**Kick-off: spraying quadcopter with tank**

Our crews disinfect markets, stations and streets on foot, with knapsack sprayers. We will build a battery quadcopter that carries the liquid and sprays it from above. We need 50 a year for our own teams, who also repair them.

What it must do:

- Carry 10 litres of water-based disinfectant and spray at least 2.5 litres a minute at 3 bar.
- Weigh no more than 30 kg at take-off with a full tank, and lift at least 1.6 times its take-off weight at full thrust.
- Hover for 8 minutes with a full tank. The electrical system is 44.4 V, with 3,600 W drawn in that hover.
- Use the packs that our vans already charge: 22.2 V, 16 Ah, 76 × 190 × 65 mm, 1.95 kg each, two per flight in series.
- Survive a level landing at 1.5 m/s with a full tank.
- Travel in a van bay 750 × 750 mm and 800 mm high. One person makes it ready for flight or transport, and changes packs, without tools.
- Fill through the top from our 50 mm filling nozzle, with debris kept out of the tank.
- Hold a set height above the ground and detect obstacles ahead.
- Work outdoors in its own spray mist and at up to 40 °C. Crews rinse it at the end of each day.

A damaged arm or pump must be exchangeable at the depot with ordinary hand tools.

Our workshop has welding, turning, milling, sheet cutting and folding, sawing, plastic printing and an electronics bench. Within a day's drive are foundries, plastic and rubber moulders, platers, anodisers, foam converters, spring makers and circuit board makers. Drive, radio and spraying components can come from catalogues.

The designer's answer:

## What ten litres asks of four rotors

The mass budget is 14.5 kg empty with packs. Adding up the parts in aluminium comes nearer 16.4 kg, so I size everything for 26.4 kg at take-off.

- **Hover:** 26.4 / 4 = 6.6 kg, or 65 N a rotor.
- **Full thrust:** about 12 kg, or 118 N a rotor.
- **Landing:** if legs and foam spring back about 27.5 mm while the rotors still carry the weight, 1.5 m/s peaks at 1.5² / 0.0275 = 82 m/s², or 540 N a leg. The travel is an estimate and needs a drop test.
- **Supply:** 3,600 W / 44.4 V = 81 A.

## Fitting a 1.4 m aircraft into a 750 mm bay

The rotors are 736 mm across on a 1,400 mm diagonal, which leaves about 250 mm between tips. The pods stand 990 mm apart, so the arms must fold. They fold straight down, 304 mm from the centre.

| Choice | Taken | Alternative | Why it loses |
|---|---|---|---|
| Fold | downward | sideways | The pod's edge reaches 396 + 45 = 441 mm; the next fold is 430 mm away |
| Packs | under the deck | on top | 90 mm more height gives 812 mm; legs 90 mm shorter put the folded rotor guards, now 81 mm up, into the floor |
| Nozzles | one under each rotor | a cross boom as wide | 990 mm needs folds of its own |

From the top down come avionics, deck, battery box and tank. The tank hangs between the legs, 14 mm below the box, with the pump under its nose.

## Turning the rotors

The ideal hover power is 65^1.5 / √(2 × 1.2 × 0.425) = about 520 W a rotor. I allow 2.4 N m at 3,100 rpm, which is 779 W.

| Axis | Needs | Has |
|---|---|---|
| Rotor | 2.4 N m hovering; 1.6 × 2.4 = 3.8 N m at 1.6 times the weight | 3.2 N m rated, 4.3 N m peak |
| Arm fold | 118 N × 0.396 m = 47 N m | stop faces reaching 29 mm above a 5 mm hardened pin |
| Blade pivot | about 2 kN | 10 mm boss bored 6 mm: 2,000 / 50 = 40 MPa in shear |
| Pump | 3.2 L/min × 3 bar = 16 W hydraulic | 60 W electrical |

A frameless outrunner drives each propeller directly. Its shaft runs in two 6901 bearings. The lower one is bonded against a shoulder and takes the lift, and the upper one floats on a wave spring. The hub is screwed to the motor bell, so the shaft carries no drive torque.

## Arms that fold but do not rattle

The inner tube is 30 × 1.5 mm. At the outer clamp it sees 118 N × 0.558 m = 66 N m, which is 72 MPa. The outer tube is 30 × 1 mm and sees 64 MPa where it leaves the fold. 6061-T6 yields at about 276 MPa.

Two saddles 52 mm apart turn the arm's moment into a couple of about 1.3 kN. One upper clamp bridges both, so the couple reaches the plates as shear.

The fold pin sits low in the knuckle, so lift presses the stop faces together. A thumb screw with a 60° cone enters one seat for flight and another for transport, and wedges the arm against its stop. Five turns free it.

## Legs that take a full landing

The legs lean out 21.5°. Below its socket a leg bends under 540 N × 0.183 m = 99 N m. On a 20 × 1 mm tube that is 366 MPa, about 375 with the axial load. 6061 would yield; 7075-T6 holds to about 500 MPa. The skids see about 210 MPa and stay in 6061.

## Materials and processes at fifty a year

Most pieces come from stock shapes or printing. The tank alone justifies a mould, and rotational moulding suits its hollow form: 3 mm walls and rounded edges. Necks and blind inserts are spin-welded on afterwards.

| Pieces | Material | Process |
|---|---|---|
| Deck, guard and hub plates, pod covers | 6061-T6 | laser cut, holes tapped or countersunk |
| Clamps, folds, pods, propeller hubs, leg sockets | 6061-T6 | milled |
| Deck and guard spacers, guard posts, stator carriers, bells, mast ends | 6061-T6 | turned |
| Arm tubes, skids, drop rods | 6061-T6 | sawn, drilled; rods slotted |
| Legs, mast | 7075-T6 | sawn; legs drilled |
| Battery box, front panel, door | 5052-H32 | laser cut; box and panel bent |
| Motor shafts, bearing spacers, retainers, lock screws | stainless 303 | turned |
| Deck walls | ASA | laser cut |
| Canopy, tees, tank clamps, pump bracket | PA12 | powder printed |
| Nozzle sockets, friction washers | acetal | turned; cut |
| Tank | HDPE | rotationally moulded |
| Necks; caps | HDPE; PP | turned |
| Pads, sleeves, gaskets | foam, EPDM | cut |
| Distribution board | FR4 | board maker |

Motor kits, blades, speed controllers, pump, nozzles, fittings, radars, avionics, plugs, fuses, mist separators, straps, hinge, latch and fasteners are bought.

## Getting current and liquid past the folds

Two 12 AWG wires and a pulse lead share a 10 mm sleeve inside each arm. It passes the cross bolts on one side and crosses the fold beside the tongue, where nothing closes on it. Two loose turns in the outer tube give the length that folding draws.

Pump, power module and 12 V converter each have a fuse, and the flow sensor has a resettable one. A fault in the lead of the pump, a radar or the flow sensor then cannot take the flight controller's supply.

Each motor branch has a 60 A fuse on the board, which the 45 A of full thrust loads to three quarters. In a short the packs' rating alone gives 25 × 16 = 400 A, which heats the 12 AWG wires by about 100 °C a second. The packs' own 200 A fuses may be too slow for that, but 400 A is 6.7 times the branch fuse's rating and opens it in under a second. On a slow overload of 60 to 120 A the wires must outlast the fuse too, which is to be tested on the bench.

Liquid runs through a filter, pump, non-return valve and flow sensor, then up two risers to four nozzles with anti-drip valves. The hose is polyurethane in push-in fittings, 12 mm on the suction side and 8 mm after the pump.

## Building it and opening it again

1. Fit spacers, lower clamps, leg sockets, battery box and board to the bottom plate.
2. Build pods and arms on the bench, lay the arms on their locating pins and tighten the upper clamps.
3. Set the walls and close the top plate.
4. Add legs, skids, packs and door, then tank, pump and hoses.
5. Fit avionics and canopy, then propellers, and the battery plugs last.

With the canopy off and the avionics unplugged, the top plate lifts off over the clamp screws' heads, so an arm comes out without stripping the rest of the deck. The pump hangs on four screws. Its plug and those of the sensors are under the deck, within reach.

## Check against the brief

- **10 litres:** to be confirmed by filling; the estimate is 11.9 litres to the neck.
- **2.5 L/min at 3 bar:** four tips pass 4 × 0.8 = 3.2 L/min at 3 bar. Whether the pump holds 3 bar at that flow is to be tested.
- **30 kg:** met, 24.5 kg on budget and 26.4 kg by parts. Carbon plates and tubes would save about 0.8 kg.
- **Thrust 1.6 times weight:** 4 × 12 / 26.4 = 1.8 calculated. To be tested, above all on low packs, as the motors have little speed in hand.
- **8 minutes:** 710 Wh × 0.8 / 3,600 W = 9.5 minutes. To be tested.
- **44.4 V, 3,600 W:** voltage met. The shafts take 3,116 W, which leaves 484 W for losses, pump and electronics. That is tight and to be tested.
- **Existing packs:** met, side by side in the box: 2 × 76 = 152 mm of its 186 mm width, 190 of 265 mm length and, with the pad, 70 of 88 mm height.
- **Landing:** missed with the 3 mm bottom plate; the rest is to be tested. If the tank and the upper deck took no share of the legs' moment, each inner socket screw would pull with 540 N × 0.186 m / (2 × 22 mm) = 2.3 kN. A stainless M3 yields at about that, so the sockets have M4 screws, which yield at about 8.8 mm² × 450 MPa = 4 kN. The two legs of a side would put 2 × 540 N × 0.186 m = 201 N m into the plate. Even across its full 270 mm that is 496 MPa, and 6061 yields at 276. The plate must be thicker, by an amount still to be worked out: the arm clamps above and the battery box below leave no room for ribs across it. A landing on one skid tip would bend the skid.
- **Van bay:** met with the blades tied back along the arms, 665 mm across the skids, about 615 mm across the stowed rotors and 722 mm high. A stowed rotor can still turn, and a loose blade would reach over 500 mm from the middle of the bay, which ends at 375 mm. Each arm therefore still needs a red hook-and-loop strap, 20 × 500 mm, that ties both blades to the outer tube. The four straps are kept in the van and come off before the battery plugs go in.
- **No tools:** met, with thumb screws, straps, a spring latch and hand plugs.
- **50 mm filling nozzle:** met, 60 mm inside the strainer, whose 30 mesh stops debris above about 0.6 mm.
- **Height and obstacles:** two radars are fitted; to be tested.
- **Mist and 40 °C:** to be tested. The fans blow outside air over the packs and would take the mist in with it. Each intake therefore has a mist separator, a foam pad in a frame under the fan's screws. How much mist still passes it must be measured, and so must the packs' temperature behind it at 40 °C.
- **Daily rinse:** not shown. Water can reach the packs over the door, so they must come out first. It can also reach the distribution board through the unsealed joints of the deck walls. The board needs a protective coating, still to be specified, and then a rinse test.
- **Depot repair:** met for arm and pump.
- **50 a year:** the processes suit it, but 32 milled pieces an aircraft make 1,600 a year. Whether the workshop has the machine hours is still to be worked out.

Four rotors cannot fly on three, so a lost motor loses the aircraft. It may therefore fly only over ground closed to people, inside a geofence whose margin to the barriers has to be worked out from height and speed. The tank has no baffles, so slosh needs flight tests. Chlorine mixes would attack the aluminium and acetal and are outside this design. They too are water-based disinfectants, so we ask the buyer: do the crews use them?

The model below doesn't have the thicker bottom plate or the four blade straps yet. That plate, the board's coating, the geofence and the answer on chlorine hold up its release for flight.

design.py (build123d, millimetres) builds the pieces and their assembly, and ends with product, the parts list, where each made piece names the folder of its shop programs. Its other words: bodies: what moves as one, the first standing still; joins: how the copies of a body hold; joints: a tree, each at 0 in the pose drawn; stops: copies that meet at the end of a range; cables: drawn only; order: each copy with the way it comes from, and how far; show: about six seconds of the product at work; slings: cloth or cord fast to two bodies; carries: the load of its use; yearly: how many are made in a year; spec: the ratings, loads, sizes and flows of such a product; drives: what moves each axis; tools: tool points with their payload; balances: it walks, flies, swims or balances. Part 1 of 4:

FILE: design.py
"""Spraying quadcopter with a 10 litre tank. The nose, with the filler cap, points to -y."""
import math

from build123d import *


# ---------------------------------------------------------------- screws
CLEAR = {3: 3.4, 4: 4.5, 5: 5.5, 6: 6.6}
PITCH = {3: 0.5, 4: 0.7, 5: 0.8, 6: 1}
SINK_D, CLINCH_HOLE = {3: 6.8, 4: 9}, 4.2  # seats of ISO 10642; hole of an M3 clinch nut
HEAD_SINK_D, HEAD_PASS_D = 6, 8  # room for the heads of ISO 4762 M3 and M4
SLIP, TUBE_PLAY, GROMMET_LIP = 0.05, 0.2, 1.5  # play of a machined slip fit, and of drawn tube in its seat
FITTED_HOLE = 3.1  # for a 3 mm pin or bolt that clocks a tube

# ---------------------------------------------------------------- centre deck
BASE_Z, BASE_T, DECK_GAP, TOP_T = 531, 3, 46, 2
DECK_Z = BASE_Z + BASE_T
ARM_Z = DECK_Z + DECK_GAP / 2
TOP_Z = DECK_Z + DECK_GAP
ROOF_Z = TOP_Z + TOP_T
BASE_HALF = [(96, -135), (130, -89), (130, 113), (96, 135)]
KEEPER, NOSE_GROMMET_AT, NOSE_GROMMET = (26, 147), (0, -85), (11, 6)  # the latch's tongue; the plate is closed, and keeps the fans' air from the board
TOP_HALF, TOP_CORNER = 121, 100
WALL_AT, WALL_L, WALL_T, TAB_AT, TAB_L, TAB_H, TAB_PLAY = 114.5, 160, 3, 22, 12, 2, 0.3
SPACER_D, SPACER_AT, END_TAP = 6, (106, 66), 9
CLAMP_AT, CLAMP_W, CLAMP_T, CLAMP_GAP, CLAMP_BOLTS = (86, 138), 46, 8, 0.8, 19
CLAMP_SPAN, CLAMP_RAIL, ROOF_SCREWS, ROOF_TAP = CLAMP_AT[1] - CLAMP_AT[0], 3, 11, 7.5
ARM_PIN, ARM_PIN_PRESS = (3, 10), 2.98  # in the inner saddle: it sets each arm's length and roll
GROMMET_HOLE, LEAD_HOLE, LEAD_D = 13, 10, 3  # a lead's plug passes the bare hole, and the slit grommet goes in after it
# Sealed sockets under the deck, where a hand reaches them: x, y and thread; each supply has its own size or number of poles
FLOOR_SOCKETS = {"pump": (104, -12, 12), "height radar": (104, 12, 8), "obstacle radar": (-104, -12, 8), "flow sensor": (-104, 12, 8)}
FLOOR_PITCH, FLOOR_STUD, FLOOR_SOCKET_H, FLOOR_PLUG_L = 1, 10, 7, 32
WHIP_AT, WHIP_L, SMA = (-55, 10), 90, (6.35, 0.706, 9)  # the control link's antennas, on 1/4-36 SMA studs
TAPE_T, CONTROLLER, MODULE_X, MODULE = 2, (48, 72, 18), 60, (30, 46, 16)
CONTROLLER_PLUG, CONTROLLER_PORT_Z, SIGNAL_HOLE_AT, HARNESS_SLOT = (8, 4, 5, 3), 9, 62, (60, 24, 6)
HARNESS_SLOT_AT = -(CONTROLLER[1] + HARNESS_SLOT[1]) / 2 - GROMMET_LIP  # its trim is the fence that lines the flight controller up
CANOPY_W, CANOPY_R, CANOPY_WALL_H, CANOPY_H, CANOPY_SLOPE, CANOPY_T = 168, 28, 18, 30, 24, 1.6
CANOPY_LUG_AT, CANOPY_LUG_T, CANOPY_GASKET_T = 91, 3, 3
CANOPY_RIM, CANOPY_GASKET_RIM = 3, 6  # inward from the wall's outside; the wider strip can't roll out from under the rim
CANOPY_STOP_D, CANOPY_SEAT = 8, 2  # a stop under each lug bears on the top plate and sets the gasket's squeeze
CANOPY_LEAD_Z = 10  # the antenna lead's grommet clears the rim
MAST_AT, MAST_D, MAST_L, MAST_GRIP, MAST_FOOT_H, MAST_HEAD_H = (47, 106), 4, 106, 10, 26, 14
MAST_SEAT, MAST_TAP, MAST_HEAD_D = MAST_D + 0.1, 8, 30
MAST_PIN, MAST_PIN_AT, MAST_PIN_GRIP = (2, 6), 7, 4  # one in the foot and one in the head give the compass its heading
ANTENNA_D, ANTENNA_H, ANTENNA_RECESS, ANTENNA_LEAD_AT = 54, 15, 1, (14, ROOF_Z + TAPE_T + CONTROLLER_PORT_Z)

# Distribution board
BOARD_HALF, BOARD_CORNER, BOARD_T, BOARD_LIFT, BOARD_HOLES = 56, 37, 1.6, 10, (50, 21)
BOARD_Z = DECK_Z + BOARD_LIFT
MOTOR_SOCKET_AT, XT60, XT60_PINS = 40, (17, 15.6, 8.2), (6.65, 3.6)
MOTOR_FUSE_AT, MOTOR_FUSE = 22, (13, 11, 5)  # inboard of each motor socket
BATTERY_PAD_AT, PIN_ROW = (15, 45), 0.55  # a header's pins stand beside its middle
# One JST family for each supply, so that no plug fits a header of another voltage: pitch, end walls, width, height, height with the plug
JST = {"VH": (3.96, 3.9, 8.5, 10, 16.5), "XH": (2.5, 4.9, 5.8, 7, 10), "PH": (2, 3.9, 4.5, 6, 8)}  # 44.4 V, 12 V, 5 V
HEADER_KINDS = {"Pump": ("VH", 3), "Module": ("VH", 2), "Radar": ("XH", 4), "Fan": ("XH", 2), "Sensor": ("PH", 3), "Bus": ("PH", 6)}
HEADERS = {"pump": ("Pump", 47, -8, 90), "power module": ("Module", 8, -48, 0), "height radar": ("Radar", 47, 7, 90), "obstacle radar": ("Radar", -47, -7, 90),
           "left fan": ("Fan", -21, -48, 0), "right fan": ("Fan", 21, -48, 0), "flow sensor": ("Sensor", -47, 7, 90), "bus": ("Bus", -7, -48, 0)}
QS8_AT, QS8, QS8_SCREWS, QS8_PITCH = 25, (27, 14), 19, 13

# ---------------------------------------------------------------- battery box
BOX_W, BOX_L, BOX_H, BOX_T, BOX_R, BOX_FLANGE, BOX_FLANGE_L = 188, 266, 90, 1, 1.5, 16, 230
BOX_Z, BOX_WALL_H = BASE_Z - BOX_H, BOX_H - 3
BOX_SCREW_X, BOX_SCREW_Y, PANEL_SCREW = 85, (-92, 0, 92), (50, 124.5)
PANEL_W = BOX_W - 2 * (BOX_T + BOX_R) - 0.2
FAN_AT, FAN_W, FAN_D, FAN_HOLES, FAN_BORE = (44, 48), 40, 20, 16, 37
SEPARATOR_D = 8  # the mist separator lies ahead of the fan, under the same screws
LAMP, LAMP_LEAD_Z = (24, 5, 28), 78
# The door is a drop gate; the leads and the cooling air pass over it, on each side of the post that carries its latch
DOOR_T, DOOR_H, DOOR_POST, DOOR_TOP, DOOR_OPEN = 2, 34, 28, BOX_H - 1, 110
DOOR_FACE = BOX_L / 2 + DOOR_T
HINGE_L, HINGE_T, HINGE_R, HINGE_KNUCKLES, HINGE_SCREWS, HINGE_SCREW_Z = 120, 1, 2.5, 5, (-45, 0, 45), 7
HINGE_AT = (0, DOOR_FACE + HINGE_R, -HINGE_R)
LATCH, LATCH_Z, LATCH_FLANGE_T, LATCH_SCREWS, BOLT_D, BOLT_CATCH, BOLT_TRAVEL = (12, 9, 30), 58, 1.5, (9.5, 66), 5, 4, 6
BOLT_Y = DOOR_FACE + LATCH[1] / 2
PACK, PACK_AT, PAD_T, PAD, CRADLE_T = (76, 190, 65), (38, 32), 5, (182, 200), 10
BUFFER, BUFFER_T, BUFFER_Z = (150, 14), 8, 19  # squeezed by a quarter against the packs
PACK_TOP = BOX_T + PAD_T + PACK[2]
STRAP_Y, STRAP_W, STRAP_T, STRAP_SLOT = 55, 20, 1.5, (22, 6)

# ---------------------------------------------------------------- arms and folds
ARM_WAYS = (315, 45, 135, 225)  # front right, rear right, rear left, front left
ROTOR_R, FOLD_R, DIHEDRAL = 700, 300, 2
TUBE_D, STUB_WALL, BOOM_WALL, STUB_START = 30, 1.5, 1, 80  # at full thrust 72 and 64 MPa
TUBE_SEAT, POD_SEAT = TUBE_D + TUBE_PLAY, TUBE_D + TUBE_PLAY / 2  # bonded in the folds, pinched in the pod
SLEEVE_D, KNUCKLE, KNUCKLE_R, SLEEVE_END, SLEEVE_FLOOR, CROSS_BOLT_AT = 34, 35, 3, 54, 14, 32
FORK_W, FORK_BACK, FORK_FLOOR, FORK_GAP, TONGUE_W, TONGUE_TIP, COLLAR_T = 40, -12, -9, 24, 23.85, -8.5, 4
LOCK_FACE = KNUCKLE / 2 - FORK_W  # the thick cheek, which holds the lock's thread
PIN_D, PIN_REACH = 5, 6
PIN_PRESS, PIN_RUN = PIN_D - 0.02, PIN_D + SLIP
PIN_X, PIN_Z = 4, PIN_REACH - KNUCKLE / 2
LOCK_AT, LOCK_HEAD, LOCK_NECK, LOCK_FLUTES, LOCK_FLUTE = (0, 1), (13, 9), 11.9, 8, (4, 0.8)
LOCK_D, LOCK_PITCH, LOCK_RELIEF, LOCK_POINT_L, LOCK_WASHER_T = 10, 1, 8.4, 4, 1.5
LOCK_CONE, LOCK_SEAT_D, LOCK_PILOT, LOCK_DRAW = 60, 8, 2.5, 0.1  # each seat lies off the cone by the draw, which wedges the arm against its stop
LOCK_THREAD, LOCK_TAPER = LOCK_NECK - 1.5 * LOCK_PITCH, math.tan(math.radians(LOCK_CONE / 2))
LOCK_GAUGE = LOCK_SEAT_D / 2 - LOCK_DRAW
LOCK_CONE_END = (LOCK_D / 2 - LOCK_GAUGE) / LOCK_TAPER
LEAD_WAY, LEAD_WAY_AT, LINER_T = (14, 17, 3.5), (4.5, 3), 0.5  # beside the cross bolts; the loom's XT60 plug passes the lined window upright
CLIP_AT, CLIP_DROP = (385, 210, 210, 210), 23

# ---------------------------------------------------------------- motor pods, about the rotor axis on the arm's axis
POD_D, POD_TOP, POD_BOTTOM, POD_WALL, POD_CEILING, NECK_W = 90, 12, -12, 2, 9, 38
BARREL_D, BARREL_END, BARREL_ROOT, BARREL_FLOOR = 36, -103, -62, -65
EAR_W, EAR_H, EAR_END, SLIT_W, SLIT_END, PINCH_X, PINCH_Y, POD_BOLT_X = 50, 12, -78, 1.5, -80, (-97, -86), 21, -73
WAIST_X, WAIST_H = (-90, -68), 34
POD_BOSS_R, POD_BOSS_WAYS, POD_TAP = 39, (40, -40, 125, -125), 8
POD_LEAD_BORE, POD_LEAD_Y, POD_LEAD_END, POD_CENTRE_HOLE = 20, 2.5, -52, 19
PHASE_HOLE, PHASE_HOLE_AT, PHASE_PLUG, PHASE_PLUG_AT = 17, (13.5, 30), (16, 10, 7), (4, -26, -4)  # the motor's plug passes its hole
COVER_T, LIGHT_X, LIGHT_THREAD, LIGHT_STEM, SOCKET_PCD = 3, -41, (8, 0.75), 7, 26
COVER_Z = POD_BOTTOM - COVER_T
ESC, ESC_X, ESC_PAD_T = (56, 36, 16), 6, 0.5
ESC_Z = POD_BOTTOM + ESC_PAD_T
GUARD_T, GUARD_TOP_T, GUARD_OUT, GUARD_POST_R, GUARD_POST_WAYS, GUARD_POST_L, GUARD_DROP = 2, 2, 68, 63, (20, -20, 56, -56), 65, 10
GUARD_Z, GUARD_SPACER_D = COVER_Z - GUARD_DROP, 8

# Motor: frameless 8120 outrunner kit on two 6901 bearings
MOTOR_D, MOTOR_TOP, RING_BORE, RING_Z = 88, 45, 85, (13, 43.5)
RING_SEAMS = (17, 38)
CARRIER_D, CARRIER_Z, CARRIER_TOP, CARRIER_PCD, CARRIER_TAP, CARRIER_WAIST = 46, 11, 35, 32, 11.5, 20.5
STATOR_BORE, STATOR_D, STATOR_Z, STATOR_H, STATOR_FLAT, COIL_END, TEETH, POLES = 40, 81, 16.5, 20, 19, 2.5, 36, 42
SHAFT_D, SHAFT_HEAD, SHAFT_TAP, BEARING_D, BEARING_W, INNER_RING_D = 12, (15, 3), 10, 24, 6, 15.8
BELL_BORE, RING_SEAT = SHAFT_D - 0.03, RING_BORE + 0.07  # press fits, each against a shoulder
BEARING_SEAT, STATOR_SEAT, BEARING_SPRING_H = BEARING_D + 0.02, STATOR_BORE - SLIP, 1.6  # stator and lower bearing are bonded; the upper one floats on a wave spring
ABUTMENT_D, SPACER_BORE, SPACER_L = 15, SHAFT_D + 0.2, CARRIER_TOP - CARRIER_Z - 2 * BEARING_W
BELL_UNDER, BELL_HUB_D, BELL_VENTS, BELL_VENT_R, BELL_SPOKE, RETAINER_T = 40, 34, 6, (21, 38), 7, 2

# Propeller, 29 inch
PIVOT_AT, HUB_R, HUB_END_R, HUB_BASE, HUB_PLATE_T, HUB_SCREWS = 25, 16, 11, 8, 3, (6.5, 10)
ROOT_R, ROOT_T, WASHER_D, WASHER_T, ROOT_PLAY = 10.5, 8, 21, 1, 0.3
WAVE_T, WAVE_GAP = 0.5, 0.7  # a wave washer under each blade sets its friction
HUB_BORE, HUB_REGISTER = 10, (SHAFT_HEAD[0] + SLIP, SHAFT_HEAD[1] + 0.5)
HUB_H = HUB_BASE + WAVE_GAP + ROOT_T + 2 * WASHER_T
PIVOT_D = 10  # the bosses take the blades' pull, and the bolts clamp the plate on them
BLADE_ROWS = [(12, 20, 0, 7.4, 0), (24, 23, 5, 7.2, 0), (45, 44, 17, 6.8, 1), (72, 62, 20, 6, 3), (120, 59, 15, 5, 3),
              (200, 49, 11, 3.8, 4), (280, 37, 8, 2.7, 5), (328, 27, 7, 1.9, 6), (343, 16, 6, 1.3, 6)]  # from the pivot, chord, twist, thickness, rise
PROP_WAYS = (39, -11, 4, 39)

# Drop rods and nozzles
SOCKET_D, SOCKET_H, SOCKET_SPIGOT, SOCKET_BORE, SOCKET_SINK = (38, 35), 31, 42, 8, 9  # spigot
ROD_D, ROD_WALL, ROD_L, ROD_BOLTS, ROD_SLOT_AT, ROD_SLOT = 18, 1, 131, (5, 36), 63, (34, 10)
ROD_TOP = COVER_Z - SOCKET_H
NOZZLE_L, NOZZLE_THREAD, VALVE_AT, NOZZLE_SIDES, NOZZLE_CAP_WAYS = 48, 18, -17, (0, 0, 180, 180), (90, 0, 90, 0)

# ---------------------------------------------------------------- landing gear
GEAR_Y, LEG_SPACING, LEG_TOP_X, SPLAY, LEG_D, LEG_WALL = 16, 150, 111, 21.5, 20, 1
SKID_L, FOAM_D, FOAM_BORE, FOAM_L = 530, 40, 19, 172
LEG_RUN = (BASE_Z - FOAM_D / 2) / math.cos(math.radians(SPLAY))
LEG_BLOCK, LEG_BARREL_D, LEG_BARREL_END, LEG_FLOOR, LEG_BOLT_AT, LEG_CORE = (28, 40, 16), 25, 50, 18, 38, 14
LEG_SCREWS, LEG_TAP, LEG_BLOCK_R = [(x, y) for x in (-7, 9) for y in (-15, 15)], 8, 3
TEE_D, TEE_L, TEE_H, TEE_FLOOR, TEE_PINCH = 26, 30, 42, 13, (-16.5, 34)
LEG_L = round(LEG_RUN - LEG_FLOOR - TEE_FLOOR)
PINCH_PLAY, PRINT_PLAY, PINCH_EAR = 0.2, 0.5, 5  # of a slit and of a closed printed bore
HANGER_Z, HANGER_H, HANGER_SCREWS, HANGER_FOOT, HANGER_PINCH, HANGER_EAR_H = 405, 24, 18.5, 7, 16.5, 20
HANGER_X = LEG_TOP_X + (BASE_Z - HANGER_Z) * math.tan(math.radians(SPLAY))

# ---------------------------------------------------------------- tank, in the aircraft's own frame
TANK_WALL, TANK_HALF, TANK_TOP, TANK_BOTTOM, NOSE_UNDER, SUMP_Z = 3, 135, 427, 257, 297, 242
FILLER_AT, FILLER_TILT, OUTLET_Y = (0, -222, 421.5), 12, -42
# Each lobe: its edge radius, then its outlines from above (x, y), from the side (y, z) and from ahead (x, z)
TANK_BODY = (14, [(96, -148), (TANK_HALF, -88), (TANK_HALF, 146), (102, 188)],
             [(-148, TANK_TOP), (-148, 333), (-60, TANK_BOTTOM), (126, TANK_BOTTOM), (188, 326), (188, TANK_TOP)],
             [(48, TANK_BOTTOM), (TANK_HALF, 353), (TANK_HALF, TANK_TOP)])
FILLER_EDGE = [(FILLER_AT[1] + s, FILLER_AT[2] + s * math.tan(math.radians(FILLER_TILT))) for s in (50, -55)]
TANK_NOSE = (9, [(23, -277), (57, -243), (57, -80)],
             [*FILLER_EDGE, (-270, 386), (-178, NOSE_UNDER), (-80, NOSE_UNDER), (-138, FILLER_EDGE[0][1])],
             [(57, NOSE_UNDER), (57, 440)])
TANK_SUMP = (9, [(48, -76), (48, 10)], [(-76, 290), (-73, SUMP_Z), (-10, SUMP_Z), (10, 290)], [(32, SUMP_Z), (48, 290)])
TANK_BLENDS, INSERT_D, INSERT_FLANGE, INSERT_TAP = (10, 8), 9, 1, 9
# Necks: hole in the tank, flange, thread, height, bore, gap for the gasket, the lip's inside and outside, depth of the strainer's seat
FILLER_NECK, OUTLET_NECK = (78, 92, 85, 16, 68, 2, 72, 83, 3), (28, 42, 36, 14, 22, 1.6, 29.6, 32, 1)
FILLER_SEAT, OUTLET_SEAT, NECK_PITCH, NECK_FLANGE_T = FILLER_NECK[3] + FILLER_NECK[5], OUTLET_NECK[3] + OUTLET_NECK[5], 2, 2
NECK_THREAD_Z, NECK_RELIEF, CAP_RIM_Z, CAP_RELIEF = 5, 1.5, 3, (0.3, 4)
FILLER_CAP_D, FILLER_CAP_TOP, VENT_D = 100, 3, 5
FILLER_FLUTES, OUTLET_FLUTES, FLUTE_DROP = (12, 12, 1.5), (10, 8, 1.2), 6  # number, diameter, depth
OUTLET_CAP_D, OUTLET_CAP_TOP, OUTLET_THREAD, OUTLET_THREAD_PITCH, OUTLET_ELBOW_WAY, OUTLET_DROP = 44, 7, 12, 1.5, -30, 12
SEAL_T, SPONGE_T, FILTER_FLANGE, BASKET = 2, 3, 26, (71.5, 3, 62, 36)

# ---------------------------------------------------------------- pump group, about the middle of the bracket's top face
BRACKET_AT = (0, -143, NOSE_UNDER - INSERT_FLANGE)
BRACKET, BRACKET_T, BRACKET_SCREWS = (124, 72, 23), 4, (24, 18)
PUMP_SCREWS = [(x, y) for x in (-42, 6) for y in (-30, 30)]
PUMP_DROP, PUMP_PORT_X, PUMP_FOOT_T = 61, 48, 4
CHEEK_X, CHEEK = 35, [(-107, 0), (-107, -6), (-61, -77), (-45, -75), (-56, -54), (-49, -44), (-49, 0)]
RADAR, RADAR_AT, RADAR_TILT, RADAR_SCREWS = (76, 16, 80), (0, -95, -42), 33, [(14, 8), (14, -34)]
SENSOR_Y, SENSOR_PORTS, SENSOR_SCREWS, SENSOR_DROP = -50, (-20, 14), 16, 101
ALTIMETER, ALTIMETER_Y, ALTIMETER_SCREWS = (48, 60, 16), 82, (16, -37)
HOSE_D, SUCTION_D, PORT, PORT_SEAT, COLLET_T = 8, 12, 17, 6, 2.5
HOSE_BORE = {HOSE_D: 5.5, SUCTION_D: 8}
MANIFOLD_X, MANIFOLD_Y, MANIFOLD_Z, FITTING_PITCH = 13.5, BRACKET_AT[1] + SENSOR_Y, 137, 42.5

X, Y, Z = Vector(1, 0, 0), Vector(0, 1, 0), Vector(0, 0, 1)
ABOVE, BELOW = (Align.CENTER, Align.CENTER, Align.MIN), (Align.CENTER, Align.CENTER, Align.MAX)


# ================================================================ features
def polar(radius, angle):
    return radius * math.cos(math.radians(angle)), radius * math.sin(math.radians(angle))


def corners(x, y):
    return [(x, y), (-x, y), (-x, -y), (x, -y)]


def quartered(*spots):
    """The spots, repeated at each quarter turn."""
    return [p for x, y in spots for p in ((x, y), (-y, x), (-x, -y), (y, -x))]


def mirrored(half):
    return [*half, *((-x, y) for x, y in reversed(half))]


def rod(d, start, end, mode=Mode.ADD):
    run = Vector(end) - Vector(start)
    add(Solid.make_cylinder(d / 2, run.length, Plane(start, z_dir=run)), mode=mode)


def bore(d, start, end):
    rod(d, start, end, Mode.SUBTRACT)


def tapped(size, mouth, way, depth):
    """A blind thread, and its drilled hole four pitches deeper."""
    bore(size, mouth, Vector(mouth) + way * depth)
    bore(size - PITCH[size], mouth, Vector(mouth) + way * (depth + 4 * PITCH[size]))


def block(xs, ys, zs, mode=Mode.ADD):
    add(Solid.make_box(xs[1] - xs[0], ys[1] - ys[0], zs[1] - zs[0], Plane((xs[0], ys[0], zs[0]))), mode=mode)


def spun(profile, mode=Mode.ADD):
    """A profile of (radius, height), turned about Z."""
    with BuildSketch(Plane.XZ) as half:
        Polygon(*profile, align=None)
    revolve(half.sketch, Axis.Z, mode=mode)


def holes(d, spots):
    with Locations(*spots):
        Circle(d / 2, mode=Mode.SUBTRACT)


def near(vertices, *spots):
    return [vertices.sort_by_distance(spot)[0] for spot in spots]


def make_ring(outside, inside, height):
    with BuildPart() as ring:
        with BuildSketch():
            Circle(outside / 2)
            Circle(inside / 2, mode=Mode.SUBTRACT)
        extrude(amount=height)
    return ring.part


def make_pillar(length):
    with BuildPart() as pillar:
        Cylinder(SPACER_D / 2, length, align=ABOVE)
        tapped(3, (0, 0, 0), Z, END_TAP)
        tapped(3, (0, 0, length), -Z, END_TAP)
    return pillar.part


def make_tube(d, wall, length, cross_holes, hole):
    """Along Z from 0, with holes across it along Y."""
    with BuildPart() as tube:
        add(make_ring(d, d - 2 * wall, length))
        for z in cross_holes:
            bore(hole, (0, -d, z), (0, d, z))
    return tube.part


def flute_spots(outside, count, d, depth):
    return [polar(outside / 2 + d / 2 - depth, k * 360 / count) for k in range(count)]


def flutes(outside, count, d, depth, foot):
    """Finger grips round a knob or cap, from the foot upward."""
    for x, y in flute_spots(outside, count, d, depth):
        bore(d, (x, y, foot), (x, y, foot + outside))


# ================================================================ centre deck
CLAMP_SPOTS, ROOF_SCREW_SPOTS = ([tuple(Vector(r, s * across).rotate(Axis.Z, way))[:2] for way in ARM_WAYS for r in CLAMP_AT for s in (-1, 1)]
                                 for across in (CLAMP_BOLTS, ROOF_SCREWS))
SPACER_SPOTS = quartered(SPACER_AT, (SPACER_AT[0], -SPACER_AT[1]))
LEG_TOPS = [(side * LEG_TOP_X, GEAR_Y + end * LEG_SPACING / 2) for side in (1, -1) for end in (-1, 1)]
LEG_SCREW_SPOTS = [(x + math.copysign(1, x) * u, y + v) for x, y in LEG_TOPS for u, v in LEG_SCREWS]
BOX_SCREW_SPOTS = [(side * BOX_SCREW_X, y) for side in (1, -1) for y in BOX_SCREW_Y]
PANEL_SCREW_SPOTS = corners(*PANEL_SCREW)[2:]
HINGE_SCREW_SPOTS = [(x, PANEL_SCREW[1]) for x in HINGE_SCREWS]
ROOF_GROMMET_SPOTS = [polar(SIGNAL_HOLE_AT, way) for way in ARM_WAYS]
CANOPY_SPOTS = quartered((CANOPY_LUG_AT, 0))
SUNK_BELOW = {4: CLAMP_SPOTS, 3: SPACER_SPOTS + corners(*BOARD_HOLES)}


def wall_slots():
    for way in (0, 90, 180, 270):
        with Locations(Rot(0, 0, way)), Locations((WALL_AT, TAB_AT), (WALL_AT, -TAB_AT)):
            Rectangle(WALL_T + TAB_PLAY, TAB_L + TAB_PLAY, mode=Mode.SUBTRACT)


def bottom_plan():
    with BuildSketch() as plan:
        Polygon(*mirrored([*BASE_HALF, (KEEPER[0] / 2, BASE_HALF[-1][1]), (KEEPER[0] / 2, KEEPER[1])]), align=None)
        fillet(plan.vertices(), 4)
        wall_slots()
        holes(NOSE_GROMMET[0], [NOSE_GROMMET_AT])
        holes(BOLT_D + 0.6, [(0, BOLT_Y)])
        holes(CLEAR[4], SUNK_BELOW[4] + LEG_SCREW_SPOTS)
        holes(CLEAR[3], SUNK_BELOW[3] + BOX_SCREW_SPOTS + PANEL_SCREW_SPOTS)
    return plan.sketch


def make_bottom_plate():
    with BuildPart() as plate:
        extrude(bottom_plan(), BASE_T)
        for x, y, size in FLOOR_SOCKETS.values():  # tapped
            bore(size, (x, y, 0), (x, y, BASE_T))
        for size, spots in SUNK_BELOW.items():
            with Locations(*spots):
                Cone(SINK_D[size] / 2, 1, SINK_D[size] / 2 - 1, align=ABOVE, mode=Mode.SUBTRACT)
        with Locations(*[(x, y, BASE_T) for x, y in LEG_SCREW_SPOTS]):
            Cone(1, SINK_D[4] / 2, SINK_D[4] / 2 - 1, align=BELOW, mode=Mode.SUBTRACT)
    return plate.part


def make_top_plate():
    with BuildPart() as plate:
        with BuildSketch() as plan:
            Polygon(*mirrored([(TOP_CORNER, -TOP_HALF), (TOP_HALF, -TOP_CORNER), (TOP_HALF, TOP_CORNER), (TOP_CORNER, TOP_HALF)]), align=None)
            for way in ARM_WAYS:  # lobes over the outer clamps
                with Locations(Rot(0, 0, way) * Pos(CLAMP_AT[1] + 4, 0)):
                    RectangleRounded(30, CLAMP_W + 4, 4)
            wall_slots()
            holes(HEAD_PASS_D, CLAMP_SPOTS)  # the plate lifts off over the clamp screws
            holes(CLEAR[4], ROOF_SCREW_SPOTS)
            holes(4.1, [MAST_AT])
            holes(MAST_PIN[0] + 0.2, [(MAST_AT[0], MAST_AT[1] - MAST_PIN_AT)])
            holes(CLEAR[3], SPACER_SPOTS)
            holes(CLINCH_HOLE, CANOPY_SPOTS)
            holes(GROMMET_HOLE, ROOF_GROMMET_SPOTS)
            with Locations((0, HARNESS_SLOT_AT)):
                RectangleRounded(*HARNESS_SLOT, mode=Mode.SUBTRACT)
        extrude(amount=TOP_T)
    return plate.part


def make_deck_wall(sockets=False, whip=False):
    with BuildPart() as wall:
        with BuildSketch():
            Rectangle(WALL_L, DECK_GAP)
            with Locations((TAB_AT, 0), (-TAB_AT, 0)):
                Rectangle(TAB_L, DECK_GAP + 2 * TAB_H)
            for x in (QS8_AT, -QS8_AT) * sockets:
                with Locations((x, 0)):
                    Rectangle(QS8[0] + 0.4, QS8[1] + 0.4, mode=Mode.SUBTRACT)
                holes(CLEAR[3], [(x - QS8_SCREWS, 0), (x + QS8_SCREWS, 0)])
            if whip:
                holes(CLEAR[6], [WHIP_AT])
        extrude(amount=WALL_T)
    return wall.part


def make_rear_wall():
    return make_deck_wall(sockets=True, whip=True)


def make_left_wall():
    return make_deck_wall(whip=True)


def clamp_section():
    """Half of a split clamp; the tube lies along Z and the deck plate toward -Y."""
    with BuildSketch() as section:
        with Locations((0, -CLAMP_GAP / 2)):
            Rectangle(CLAMP_W, (DECK_GAP - CLAMP_GAP) / 2, align=(Align.CENTER, Align.MAX))
        Circle(TUBE_D / 2, mode=Mode.SUBTRACT)
    return section.sketch


def make_lower_clamp():
    """Tapped M4 right through: the foot screws enter from below, the clamp screws from above."""
    with BuildPart() as clamp:
        extrude(clamp_section(), CLAMP_T / 2, both=True)
        for x in (-CLAMP_BOLTS, CLAMP_BOLTS):
            bore(4, (x, 0, 0), (x, -DECK_GAP, 0))
        bore(ARM_PIN_PRESS, (0, 0, 0), (0, -DECK_GAP, 0))  # press fit of the ISO 2338 pin
    return clamp.part


def clamp_window():
    with BuildSketch(Plane.XZ) as window:
        RectangleRounded(CLAMP_W - 2 * CLAMP_RAIL, CLAMP_SPAN - CLAMP_T, 6.5)
    return window.sketch


def make_upper_clamp():
    """Two saddles joined by rails, so that the arm's moment reaches the plates as shear and does not bend them."""
    with BuildPart() as clamp:
        extrude(clamp_section(), (CLAMP_SPAN + CLAMP_T) / 2, both=True)
        extrude(clamp_window(), DECK_GAP, mode=Mode.SUBTRACT)
        for x, z in corners(CLAMP_BOLTS, CLAMP_SPAN / 2):
            bore(CLEAR[4], (x, 0, z), (x, -DECK_GAP, z))
        for x, z in corners(ROOF_SCREWS, CLAMP_SPAN / 2):
            tapped(4, (x, -DECK_GAP / 2, z), Y, ROOF_TAP)
    return clamp.part


def make_deck_spacer():
    return make_pillar(DECK_GAP)


def make_board():
    with BuildPart() as board:
        with BuildSketch():
            Polygon(*mirrored([(BOARD_CORNER, -BOARD_HALF), (BOARD_HALF, -BOARD_CORNER), (BOARD_HALF, BOARD_CORNER), (BOARD_CORNER, BOARD_HALF)]), align=None)
            holes(3.2, corners(*BOARD_HOLES))
            holes(4.4, corners(*BATTERY_PAD_AT)[:2])
            holes(2.7, [Vector(MOTOR_SOCKET_AT - XT60_PINS[0], s * XT60_PINS[1]).rotate(Axis.Z, way) for way in ARM_WAYS for s in (-1, 1)])
            for kind, x, y, turn in HEADERS.values():
                family, poles = HEADER_KINDS[kind]
                if family == "VH":  # the smaller headers' holes are left to the layout
                    with Locations(Pos(x, y) * Rot(0, 0, turn) * Pos(0, PIN_ROW)), GridLocations(JST[family][0], 0, poles, 1):
                        Circle(1.7 / 2, mode=Mode.SUBTRACT)
        extrude(amount=BOARD_T)
    return board.part


def canopy_foot(rim, hole):
    """The canopy's rim with its four lugs."""
    with BuildSketch() as foot:
        RectangleRounded(CANOPY_W + 2, CANOPY_W + 2, CANOPY_R + 1)
        for way in (0, 90):
            SlotCenterToCenter(2 * CANOPY_LUG_AT, 12, rotation=way)
        RectangleRounded(CANOPY_W - 2 * rim, CANOPY_W - 2 * rim, CANOPY_R - rim, mode=Mode.SUBTRACT)
        holes(hole, CANOPY_SPOTS)
    return foot.sketch


def make_canopy():
    with BuildPart() as canopy:
        for wall, mode in ((0, Mode.ADD), (CANOPY_T, Mode.SUBTRACT)):
            for z, inset in ((0, wall), (CANOPY_WALL_H - wall / 2, wall), (CANOPY_H - wall, CANOPY_SLOPE + wall / 2)):
                with BuildSketch(Plane.XY.offset(z)):
                    RectangleRounded(CANOPY_W - 2 * inset, CANOPY_W - 2 * inset, CANOPY_R - inset / 2)
            loft(ruled=True, mode=mode)
        extrude(canopy_foot(CANOPY_RIM, CLEAR[3]), CANOPY_LUG_T)
        with Locations(*[(x, y, -CANOPY_SEAT) for x, y in CANOPY_SPOTS]):
            add(make_ring(CANOPY_STOP_D, CLEAR[3], CANOPY_SEAT))
        x, z = ANTENNA_LEAD_AT[0], CANOPY_LEAD_Z
        bore(LEAD_HOLE, (x, CANOPY_W / 2 - 5, z), (x, CANOPY_W, z))
    return canopy.part


def make_canopy_gasket():
    """Soft closed-cell EPDM sponge (ASTM D1056 2A1), squeezed by a third. The canopy's stops pass its ears and locate it."""
    with BuildPart() as gasket:
        extrude(canopy_foot(CANOPY_GASKET_RIM, CANOPY_STOP_D + PRINT_PLAY), CANOPY_GASKET_T)
    return gasket.part


def make_mast_foot():
    with BuildPart() as foot:
        spun([(0, 0), (10, 0), (10, 3), (5, 8), (5, MAST_FOOT_H - 1), (4, MAST_FOOT_H), (0, MAST_FOOT_H)])
        tapped(4, (0, 0, 0), Z, MAST_TAP)
        bore(MAST_PIN[0], (0, -MAST_PIN_AT, 0), (0, -MAST_PIN_AT, MAST_PIN_GRIP))
        bore(MAST_SEAT, (0, 0, MAST_FOOT_H), (0, 0, MAST_FOOT_H - MAST_GRIP))
    return foot.part


def make_mast():
    with BuildPart() as mast:
        Cylinder(MAST_D / 2, MAST_L, align=ABOVE)
    return mast.part


def make_mast_head():
    with BuildPart() as head:
        spun([(0, 0), (3.5, 0), (8.5, MAST_HEAD_H - 5.5), (MAST_HEAD_D / 2, MAST_HEAD_H - 2), (MAST_HEAD_D / 2, MAST_HEAD_H), (0, MAST_HEAD_H)])
        bore(MAST_PIN[0], (0, -MAST_PIN_AT, MAST_HEAD_H), (0, -MAST_PIN_AT, MAST_HEAD_H - MAST_PIN_GRIP))
        bore(MAST_SEAT, (0, 0, 0), (0, 0, MAST_GRIP))
    return head.part


# ================================================================ battery box
def sheet_loop(w, h):
    """A closed section of sheet, bent at its four corners."""
    with BuildSketch() as loop:
        RectangleRounded(w, h, BOX_R + BOX_T)
        RectangleRounded(w - 2 * BOX_T, h - 2 * BOX_T, BOX_R, mode=Mode.SUBTRACT)
    return loop.sketch


def make_battery_box():
    lip = BOX_W / 2 - BOX_FLANGE
    with BuildPart() as box:
        extrude(Plane.XZ * Pos(0, BOX_H / 2) * sheet_loop(BOX_W, BOX_H), BOX_L / 2, both=True)
        block((-lip, lip), (-BOX_L, BOX_L), (BOX_H / 2, BOX_H), Mode.SUBTRACT)
        for ys in ((-BOX_L, -BOX_FLANGE_L / 2), (BOX_FLANGE_L / 2, BOX_L)):
            block((-BOX_W, BOX_W), ys, (BOX_WALL_H, BOX_H), Mode.SUBTRACT)
        block((-BOX_W, BOX_W), (STRAP_Y - STRAP_SLOT[0] / 2, STRAP_Y + STRAP_SLOT[0] / 2), (PACK_TOP - STRAP_SLOT[1] / 2, PACK_TOP + STRAP_SLOT[1] / 2), Mode.SUBTRACT)
        for x, y in BOX_SCREW_SPOTS:
            bore(CLINCH_HOLE, (x, y, BOX_H), (x, y, BOX_H - BOX_T))
        for d, spots in ((CLEAR[3], PANEL_SCREW_SPOTS), (CLINCH_HOLE, HINGE_SCREW_SPOTS)):
            for x, y in spots:
                bore(d, (x, y, 0), (x, y, BOX_T))
    return box.part


FAN_SCREW_SPOTS = [(side * FAN_AT[0] + s * FAN_HOLES, FAN_AT[1] + s * FAN_HOLES) for side in (-1, 1) for s in (-1, 1)]


def panel_openings():
    with BuildSketch() as openings:
        for d, spots in ((FAN_BORE, [(-FAN_AT[0], FAN_AT[1]), FAN_AT]), (CLEAR[3], FAN_SCREW_SPOTS), (LEAD_HOLE, [(0, LAMP_LEAD_Z)])):
            with Locations(*spots):
                Circle(d / 2)
    return openings.sketch


def make_front_panel():
    """A channel that closes the box's front end, with clinch nut holes in its flanges."""
    depth = 4 * BOX_FLANGE
    with BuildPart() as panel:
        extrude(Plane.YZ * Pos((depth - BOX_L) / 2, (BOX_H + BOX_T) / 2) * sheet_loop(depth, BOX_H - BOX_T), PANEL_W / 2, both=True)
        block((-BOX_W, BOX_W), (BOX_FLANGE - BOX_L / 2, 0), (0, BOX_H), Mode.SUBTRACT)
        extrude(Plane.XZ.offset(BOX_L / 2) * panel_openings(), -BOX_T, mode=Mode.SUBTRACT)
        for x, y in PANEL_SCREW_SPOTS:
            bore(CLINCH_HOLE, (x, y, 0), (x, y, BOX_H))
    return panel.part


DOOR_SCREW_SPOTS = [*((x, HINGE_SCREW_Z) for x in HINGE_SCREWS), *corners(*LATCH_SCREWS)[:2]]


def make_battery_door():
    """It lies flat, with its height along Y."""
    with BuildPart() as door:
        with BuildSketch() as plan:
            Polygon(*mirrored([(BOX_W / 2, 0), (BOX_W / 2, DOOR_H), (DOOR_POST / 2, DOOR_H), (DOOR_POST / 2, DOOR_TOP)]), align=None)
            fillet(near(plan.vertices(), *corners(DOOR_POST / 2, DOOR_H)[:2]), 8)
            fillet(near(plan.vertices(), *corners(BOX_W / 2, DOOR_H)[:2], *corners(BOX_W / 2, 0)[:2], *corners(DOOR_POST / 2, DOOR_TOP)[:2]), 2)
            holes(CLINCH_HOLE, DOOR_SCREW_SPOTS)
        extrude(amount=DOOR_T)
    return door.part


def make_battery_pad():
    with BuildPart() as pad:
        with BuildSketch(), Locations((0, (BOX_FLANGE_L - PAD[1]) / 2)):
            RectangleRounded(*PAD, 6)
        extrude(amount=PAD_T)
    return pad.part


def make_door_buffer():
    with BuildPart() as buffer:
        with BuildSketch():
            RectangleRounded(*BUFFER, 3)
        extrude(amount=BUFFER_T)
    return buffer.part


def make_battery_cradle():
    """A foam frame round the packs, open toward the door."""
    with BuildPart() as cradle:
        with BuildSketch():
            with Locations((0, (BOX_FLANGE_L - PAD[1]) / 2)):
                RectangleRounded(*PAD, 6)
            with Locations((0, PACK_AT[1])):
                RectangleRounded(2 * PACK_AT[0] + PACK[0], PACK[1], 4, mode=Mode.SUBTRACT)
        extrude(amount=CRADLE_T)
    return cradle.part


# ================================================================ arms and folds
STUB_L = FOLD_R - SLEEVE_FLOOR - STUB_START
BOOM_L = ROTOR_R + BARREL_FLOOR - FOLD_R - SLEEVE_FLOOR
INNER_TUBE = (TUBE_D, STUB_WALL, STUB_L, [CLAMP_AT[0] - STUB_START, FOLD_R - CROSS_BOLT_AT - STUB_START], FITTED_HOLE)
OUTER_TUBE = (TUBE_D, BOOM_WALL, BOOM_L, [CROSS_BOLT_AT - SLEEVE_FLOOR, BOOM_L + POD_BOLT_X - BARREL_FLOOR], FITTED_HOLE)
COLLAR_X = PIN_X + PIN_REACH


def make_inner_tube():
    return make_tube(*INNER_TUBE)


def make_outer_tube():
    return make_tube(*OUTER_TUBE)


def tube_sleeve(way, root):
    """The round end of a fold half, with the tube's seat, its lead-in, the cross bolt's hole and the loom's window."""
    rod(SLEEVE_D, X * root, X * way * SLEEVE_END)
    bore(TUBE_SEAT, X * way * SLEEVE_FLOOR, X * way * SLEEVE_END)
    lead_in(TUBE_SEAT, X * way * SLEEVE_END, X * -way)
    bore(CLEAR[3], (way * CROSS_BOLT_AT, 0, -SLEEVE_D), (way * CROSS_BOLT_AT, 0, SLEEVE_D))
    extrude(lead_way(), SLEEVE_FLOOR, both=True, mode=Mode.SUBTRACT)


def lead_way(more=0):
    """The loom's window across the arm; more opens it upward and toward the thin cheek."""
    with BuildSketch(Plane.YZ) as window, Locations((LEAD_WAY_AT[0] + more / 2, LEAD_WAY_AT[1] + more / 2)):
        RectangleRounded(LEAD_WAY[0] + more, LEAD_WAY[1] + more, LEAD_WAY[2])
    return window.sketch


def lead_in(d, mouth, way, size=0.5):
    add(Solid.make_cone(d / 2 + size, d / 2, size, Plane(mouth, z_dir=way)), mode=Mode.SUBTRACT)


def knuckle_section(x, wide=KNUCKLE):
    with BuildSketch(Plane.YZ.offset(x)) as section, Locations(((KNUCKLE - wide) / 2, 0)):
        RectangleRounded(wide, KNUCKLE, KNUCKLE_R)
    return section.sketch


def cheek_outline():
    """The fork from the side. Its end leans back by the dihedral and is the open arm's stop."""
    lean = math.radians(DIHEDRAL)
    end = lambda z: (PIN_X + PIN_REACH / math.cos(lean) - (z - PIN_Z) * math.tan(lean), z)
    with BuildSketch() as cheek:
        Polygon((FORK_BACK, -KNUCKLE / 2), end(-KNUCKLE / 2), end(KNUCKLE / 2), (FORK_BACK, KNUCKLE / 2), align=None)
        fillet(near(cheek.vertices(), end(-KNUCKLE / 2)), PIN_REACH + 1)
    return cheek.sketch


def make_fold_fork():
    with BuildPart() as fork:
        extrude(knuckle_section(FORK_BACK, FORK_W), KNUCKLE)
        extrude(Plane.XZ * cheek_outline(), KNUCKLE, both=True, mode=Mode.INTERSECT)
        block((FORK_FLOOR, KNUCKLE), (-FORK_GAP / 2, FORK_GAP / 2), (-KNUCKLE, KNUCKLE), Mode.SUBTRACT)
        tube_sleeve(-1, FORK_BACK)
        bore(PIN_PRESS, (PIN_X, -KNUCKLE, PIN_Z), (PIN_X, KNUCKLE, PIN_Z))  # press fit of the ISO 8734 pin
        bore(LOCK_D, (LOCK_AT[0], 0, LOCK_AT[1]), (LOCK_AT[0], -KNUCKLE, LOCK_AT[1]))
    return fork.part


TONGUE_OUTLINE = [(COLLAR_X, KNUCKLE / 2), (TONGUE_TIP + 1.5, KNUCKLE / 2), (TONGUE_TIP, PIN_Z), (TONGUE_TIP + 1.5, -KNUCKLE / 2), (COLLAR_X, -KNUCKLE / 2)]
LOCK_ARM, LOCK_SEAT_DEPTH = Vector(LOCK_AT[0] - PIN_X, 0, LOCK_AT[1] - PIN_Z), LOCK_SEAT_D / 2 / LOCK_TAPER
LOCK_OVERRUN = math.degrees(LOCK_DRAW / LOCK_ARM.length)
LOCK_SEATS = [Vector(PIN_X, -TONGUE_W / 2, PIN_Z) + LOCK_ARM.rotate(Axis.Y, turn) for turn in (DIHEDRAL + LOCK_OVERRUN, -90 - LOCK_OVERRUN)]  # open, folded
SADDLE_Y = LEAD_WAY_AT[0] - LEAD_WAY[0] / 2 + LEAD_WAY[2]


def saddle_relief():
    """What is cut away ahead of the pin's eye, so that the folded loom bends over a round."""
    with BuildSketch() as relief:
        Polygon((-KNUCKLE, -KNUCKLE), (PIN_X - PIN_REACH, -KNUCKLE), (PIN_X - PIN_REACH, PIN_Z), (PIN_X, PIN_Z), (PIN_X, 0), (-KNUCKLE, 0), align=None)
        holes(2 * PIN_REACH, [(PIN_X, PIN_Z)])
    return relief.sketch


def make_fold_tongue():
    """Above the pin it is a blade on the lock's side only: the loom lies beside it, where nothing closes on it."""
    with BuildPart() as tongue:
        with BuildSketch(Plane.XZ):
            Polygon(*TONGUE_OUTLINE, align=None)
        extrude(amount=TONGUE_W / 2, both=True)
        extrude(lead_way(KNUCKLE), COLLAR_X, both=True, mode=Mode.SUBTRACT)
        extrude(Plane.XZ.offset(-SADDLE_Y) * saddle_relief(), TONGUE_W, dir=Y, mode=Mode.SUBTRACT)
        extrude(knuckle_section(COLLAR_X), COLLAR_T)
        tube_sleeve(1, COLLAR_X + COLLAR_T)
        bore(PIN_RUN, (PIN_X, -KNUCKLE, PIN_Z), (PIN_X, KNUCKLE, PIN_Z))
        for seat in LOCK_SEATS:
            add(Solid.make_cone(LOCK_SEAT_D / 2, 0, LOCK_SEAT_DEPTH, Plane(seat, z_dir=Y)), mode=Mode.SUBTRACT)
            bore(LOCK_PILOT, seat, seat + Y * LOCK_SEAT_DEPTH)
    return tongue.part


def make_lock_screw():
    """A thumb screw with a cone point; the tongue's flank lies at z = 0."""
    head, top, relief = LOCK_HEAD[0] / 2, LOCK_NECK + LOCK_HEAD[1], LOCK_RELIEF / 2
    with BuildPart() as screw:
        spun([(0, -LOCK_POINT_L), (LOCK_GAUGE - LOCK_POINT_L * LOCK_TAPER, -LOCK_POINT_L), (LOCK_D / 2, LOCK_CONE_END),
              (LOCK_D / 2, LOCK_THREAD), (relief, LOCK_THREAD), (relief, LOCK_NECK), (head, LOCK_NECK), (head, top - 0.5), (head - 0.5, top), (0, top)])
        flutes(LOCK_HEAD[0], LOCK_FLUTES, *LOCK_FLUTE, LOCK_NECK + 1)
    return screw.part


def make_lock_washer():
    """Stuck to the cheek. The screw's head squeezes it by an eighth, and so can't shake loose."""
    return make_ring(LOCK_HEAD[0] + 2, LOCK_D + 0.3, LOCK_WASHER_T)


# ================================================================ motor pods
POD_BOSS_SPOTS = [polar(POD_BOSS_R, way) for way in POD_BOSS_WAYS]
CARRIER_SPOTS = [polar(CARRIER_PCD / 2, way) for way in (45, 135, 225, 315)]
SOCKET_SPOTS = [polar(SOCKET_PCD / 2, way) for way in (45, 135, 225, 315)]
PINCH_SPOTS = [(x, side * PINCH_Y) for x in PINCH_X for side in (-1, 1)]
GUARD_POST_SPOTS = [polar(GUARD_POST_R, way) for way in GUARD_POST_WAYS]


def pod_plan(ears=True):
    with BuildSketch() as plan:
        Circle(POD_D / 2)
        flare = [(BARREL_END, EAR_W / 2), (EAR_END, EAR_W / 2), (EAR_END + 12, NECK_W / 2)] if ears else [(BARREL_ROOT + 1, NECK_W / 2)]
        Polygon(*[(x, -y) for x, y in flare], (0, -NECK_W / 2), (0, NECK_W / 2), *reversed(flare), align=None)
        fillet(near(plan.vertices(), (-POD_D / 2, NECK_W / 2), (-POD_D / 2, -NECK_W / 2)), 8)
        if ears:
            fillet(near(plan.vertices(), flare[2], (flare[2][0], -flare[2][1])), 8)
    return plan.sketch


def barrel_section():
    with BuildSketch() as section:
        Circle(BARREL_D / 2)
        Rectangle(EAR_W, EAR_H)
        fillet(near(section.vertices(), *corners(BARREL_D / 2, EAR_H / 2)), 5.5)
    return section.sketch

def pod_room():
    """The speed controller's room, between four screw bosses."""
    with BuildSketch() as room:
        Circle(POD_D / 2 - POD_WALL)
        with Locations((LIGHT_X + 10, 0)):
            RectangleRounded(52, NECK_W - 10, 6.5)
        holes(11, [polar(POD_BOSS_R + 2, way) for way in POD_BOSS_WAYS])
        fillet([v for v in room.vertices() if abs(Vector(v).length - POD_D / 2 + POD_WALL) < 0.01 and abs(v.Y) > NECK_W / 2], 6.5)
    return room.sketch


def make_motor_pod():
    with BuildPart() as pod:
        extrude(Plane.YZ.offset(BARREL_END) * barrel_section(), BARREL_ROOT - BARREL_END)
        block((BARREL_ROOT, POD_D), (-POD_D, POD_D), (POD_BOTTOM, POD_TOP))
        extrude(pod_plan(), BARREL_D, both=True, mode=Mode.INTERSECT)
        extrude(Plane.XY.offset(POD_BOTTOM) * pod_room(), POD_CEILING - POD_BOTTOM, mode=Mode.SUBTRACT)
        bore(POD_SEAT, X * BARREL_END, X * BARREL_FLOOR)
        lead_in(POD_SEAT, X * BARREL_END, X)
        bore(POD_LEAD_BORE, (BARREL_FLOOR, POD_LEAD_Y, 0), (POD_LEAD_END, POD_LEAD_Y, 0))
        for zs in ((WAIST_H / 2, BARREL_D), (-BARREL_D, -WAIST_H / 2)):
            block(WAIST_X, (-EAR_W, EAR_W), zs, Mode.SUBTRACT)
        block((BARREL_END, SLIT_END), (-EAR_W, EAR_W), (-SLIT_W / 2, SLIT_W / 2), Mode.SUBTRACT)
        for x, y in PINCH_SPOTS:
            bore(HEAD_SINK_D, (x, y, EAR_H / 2), (x, y, BARREL_D))
            bore(CLEAR[3], (x, y, 0), (x, y, BARREL_D))
            bore(3, (x, y, 0), (x, y, -BARREL_D))
        bore(FITTED_HOLE, (POD_BOLT_X, 0, -BARREL_D), (POD_BOLT_X, 0, BARREL_D))
        bore(CARRIER_D + SLIP, Z * CARRIER_Z, Z * POD_TOP)
        with BuildSketch():
            Circle(POD_CENTRE_HOLE / 2)
            with Locations(*CARRIER_SPOTS):
                Circle(CLEAR[4] / 2)
            with Locations(PHASE_HOLE_AT):
                Circle(PHASE_HOLE / 2)
        extrude(amount=POD_TOP, mode=Mode.SUBTRACT)
        for x, y in POD_BOSS_SPOTS:
            tapped(3, (x, y, POD_BOTTOM), Z, POD_TAP)
    return pod.part


def make_pod_cover():
    with BuildPart() as cover:
        with BuildSketch():
            add(pod_plan(ears=False))
            holes(CLEAR[3], POD_BOSS_SPOTS)
            holes(3, SOCKET_SPOTS)  # tapped
            holes(LIGHT_THREAD[0], [(LIGHT_X, 0)])
            holes(2.5, [(0, 34), (0, -34)])  # drains
        extrude(amount=COVER_T)
    return cover.part


def guard_plate(inside, thickness, more_holes):
    span = max(GUARD_POST_WAYS) + 7
    with BuildPart() as plate:
        with BuildSketch() as plan:
            Circle(GUARD_OUT)
            Circle(inside, mode=Mode.SUBTRACT)
            Polygon((0, 0), polar(3 * GUARD_OUT, -span), polar(3 * GUARD_OUT, span), align=None, mode=Mode.INTERSECT)
            fillet(plan.vertices().filter_by(lambda v: abs(v.Y) > 1), 5)
            holes(CLEAR[3], GUARD_POST_SPOTS + more_holes)
        extrude(amount=thickness)
    return plate.part


def make_guard_top():
    return guard_plate(MOTOR_D / 2 + 3, GUARD_TOP_T, [])


def make_guard_bottom():
    return guard_plate(POD_BOSS_R - 6, GUARD_T, POD_BOSS_SPOTS[:2])


def make_guard_post():
    return make_pillar(GUARD_POST_L)


def make_guard_spacer():
    return make_ring(GUARD_SPACER_D, CLEAR[3], GUARD_DROP)


# ================================================================ motors and propeller hubs
def make_stator_carrier():
    base, seat, race, waist = CARRIER_D / 2, STATOR_SEAT / 2, BEARING_SEAT / 2, CARRIER_WAIST / 2
    low, top, spring = CARRIER_Z, CARRIER_TOP, CARRIER_TOP - BEARING_W - BEARING_SPRING_H
    with BuildPart() as carrier:  # seats for two 6901 bearings; the flat clocks the stator
        spun([(race + 0.3, low), (base - 0.3, low), (base, low + 0.3), (base, STATOR_Z), (seat, STATOR_Z), (seat, top - 0.6), (seat - 0.6, top),
              (race + 0.3, top), (race, top - 0.3), (race, spring), (waist, spring), (waist, low + BEARING_W),
              (race, low + BEARING_W), (race, low + 0.3)])
        block((-base, base), (STATOR_FLAT - SLIP, base), (STATOR_Z, top), Mode.SUBTRACT)
        for x, y in CARRIER_SPOTS:
            tapped(4, (x, y, low), Z, CARRIER_TAP)
    return carrier.part


SHAFT_END = CARRIER_Z + 0.3


def make_motor_shaft():
    r, head, top = SHAFT_D / 2, SHAFT_HEAD[0] / 2, MOTOR_TOP + SHAFT_HEAD[1]
    with BuildPart() as shaft:  # turned to size for the 6901 bearings, whose inner rings the retainer clamps; the head centres the propeller hub
        spun([(0, SHAFT_END), (r - 0.5, SHAFT_END), (r, SHAFT_END + 0.5), (r, MOTOR_TOP), (head, MOTOR_TOP), (head, top - 0.5), (head - 0.5, top), (0, top)])
        tapped(5, Z * SHAFT_END, Z, SHAFT_TAP)
    return shaft.part


def make_bearing_spacer():
    return make_ring(ABUTMENT_D, SPACER_BORE, SPACER_L)


def make_shaft_retainer():
    return make_ring(ABUTMENT_D, CLEAR[5], RETAINER_T)


def bell_vent():
    with BuildSketch() as vent:
        Circle(BELL_VENT_R[1])
        Circle(BELL_VENT_R[0], mode=Mode.SUBTRACT)
        half = 180 / BELL_VENTS
        with Locations((BELL_SPOKE / 2 / math.sin(math.radians(half)), 0)):
            Polygon((0, 0), polar(MOTOR_D, -half), polar(MOTOR_D, half), align=None, mode=Mode.INTERSECT)
        fillet(vent.vertices().filter_by(lambda v: abs(v.Y) > 1), 3.5)
    return vent.sketch


def make_motor_bell():
    rim, spigot, hub, hole = MOTOR_D / 2, RING_SEAT / 2, BELL_HUB_D / 2, BELL_BORE / 2
    with BuildPart() as bell:
        spun([(hole, CARRIER_TOP), (ABUTMENT_D / 2, CARRIER_TOP), (ABUTMENT_D / 2, CARRIER_TOP + 1), (hub, CARRIER_TOP + 1), (hub, BELL_UNDER), (spigot - 0.5, BELL_UNDER),
              (spigot, BELL_UNDER + 0.5), (spigot, RING_Z[1]), (rim, RING_Z[1]), (rim, MOTOR_TOP - 0.8), (rim - 0.8, MOTOR_TOP),
              (hole + 0.5, MOTOR_TOP), (hole, MOTOR_TOP - 0.5)])
        vent = bell_vent()
        with BuildSketch():
            with PolarLocations(0, BELL_VENTS):
                add(vent)
            with Locations(*corners(*HUB_SCREWS)):
                Circle(1.5)
        extrude(amount=MOTOR_TOP, mode=Mode.SUBTRACT)
    return bell.part


def hub_plan():
    flank = math.degrees(math.acos((HUB_R - HUB_END_R) / PIVOT_AT))
    (x0, y0), (x1, y1) = polar(HUB_R, flank), polar(HUB_END_R, flank)
    with BuildSketch() as plan:
        with BuildLine():
            for s in (1, -1):
                ThreePointArc((s * (PIVOT_AT + x1), -y1), (s * (PIVOT_AT + HUB_END_R), 0), (s * (PIVOT_AT + x1), y1))
                ThreePointArc((-x0, s * y0), (0, s * HUB_R), (x0, s * y0))
                for t in (1, -1):
                    Line((s * x0, t * y0), (s * (PIVOT_AT + x1), t * y1))
        make_face()
    return plan.sketch


HUB_STOP = PIVOT_AT - ROOT_R - ROOT_PLAY


def make_propeller_hub():
    with BuildPart() as hub:
        extrude(hub_plan(), HUB_H, dir=Z)
        for s in (1, -1):
            block(sorted((s * HUB_STOP, s * 2 * PIVOT_AT)), (-HUB_R, HUB_R), (HUB_BASE, HUB_H), Mode.SUBTRACT)
            rod(PIVOT_D, (s * PIVOT_AT, 0, HUB_BASE), (s * PIVOT_AT, 0, HUB_H))
            bore(6, (s * PIVOT_AT, 0, 0), (s * PIVOT_AT, 0, HUB_H))
        for x, y in corners(*HUB_SCREWS):
            bore(CLEAR[3], (x, y, 0), (x, y, HUB_H))
        bore(HUB_REGISTER[0], (0, 0, 0), Z * HUB_REGISTER[1])
        bore(HUB_BORE, (0, 0, 0), Z * HUB_H)
    return hub.part


def make_hub_plate():
    with BuildPart() as plate:
        with BuildSketch():
            add(hub_plan())
            holes(CLEAR[3], corners(*HUB_SCREWS))
            holes(CLEAR[6], [(PIVOT_AT, 0), (-PIVOT_AT, 0)])
            holes(HUB_BORE, [(0, 0)])
        extrude(amount=HUB_PLATE_T, dir=Z)
    return plate.part


def make_friction_washer():
    return make_ring(WASHER_D, PIVOT_D + 0.3, WASHER_T)


# ================================================================ drop rods
ROD_TUBE = (ROD_D, ROD_WALL, ROD_L, [ROD_L - z for z in ROD_BOLTS], CLEAR[3])
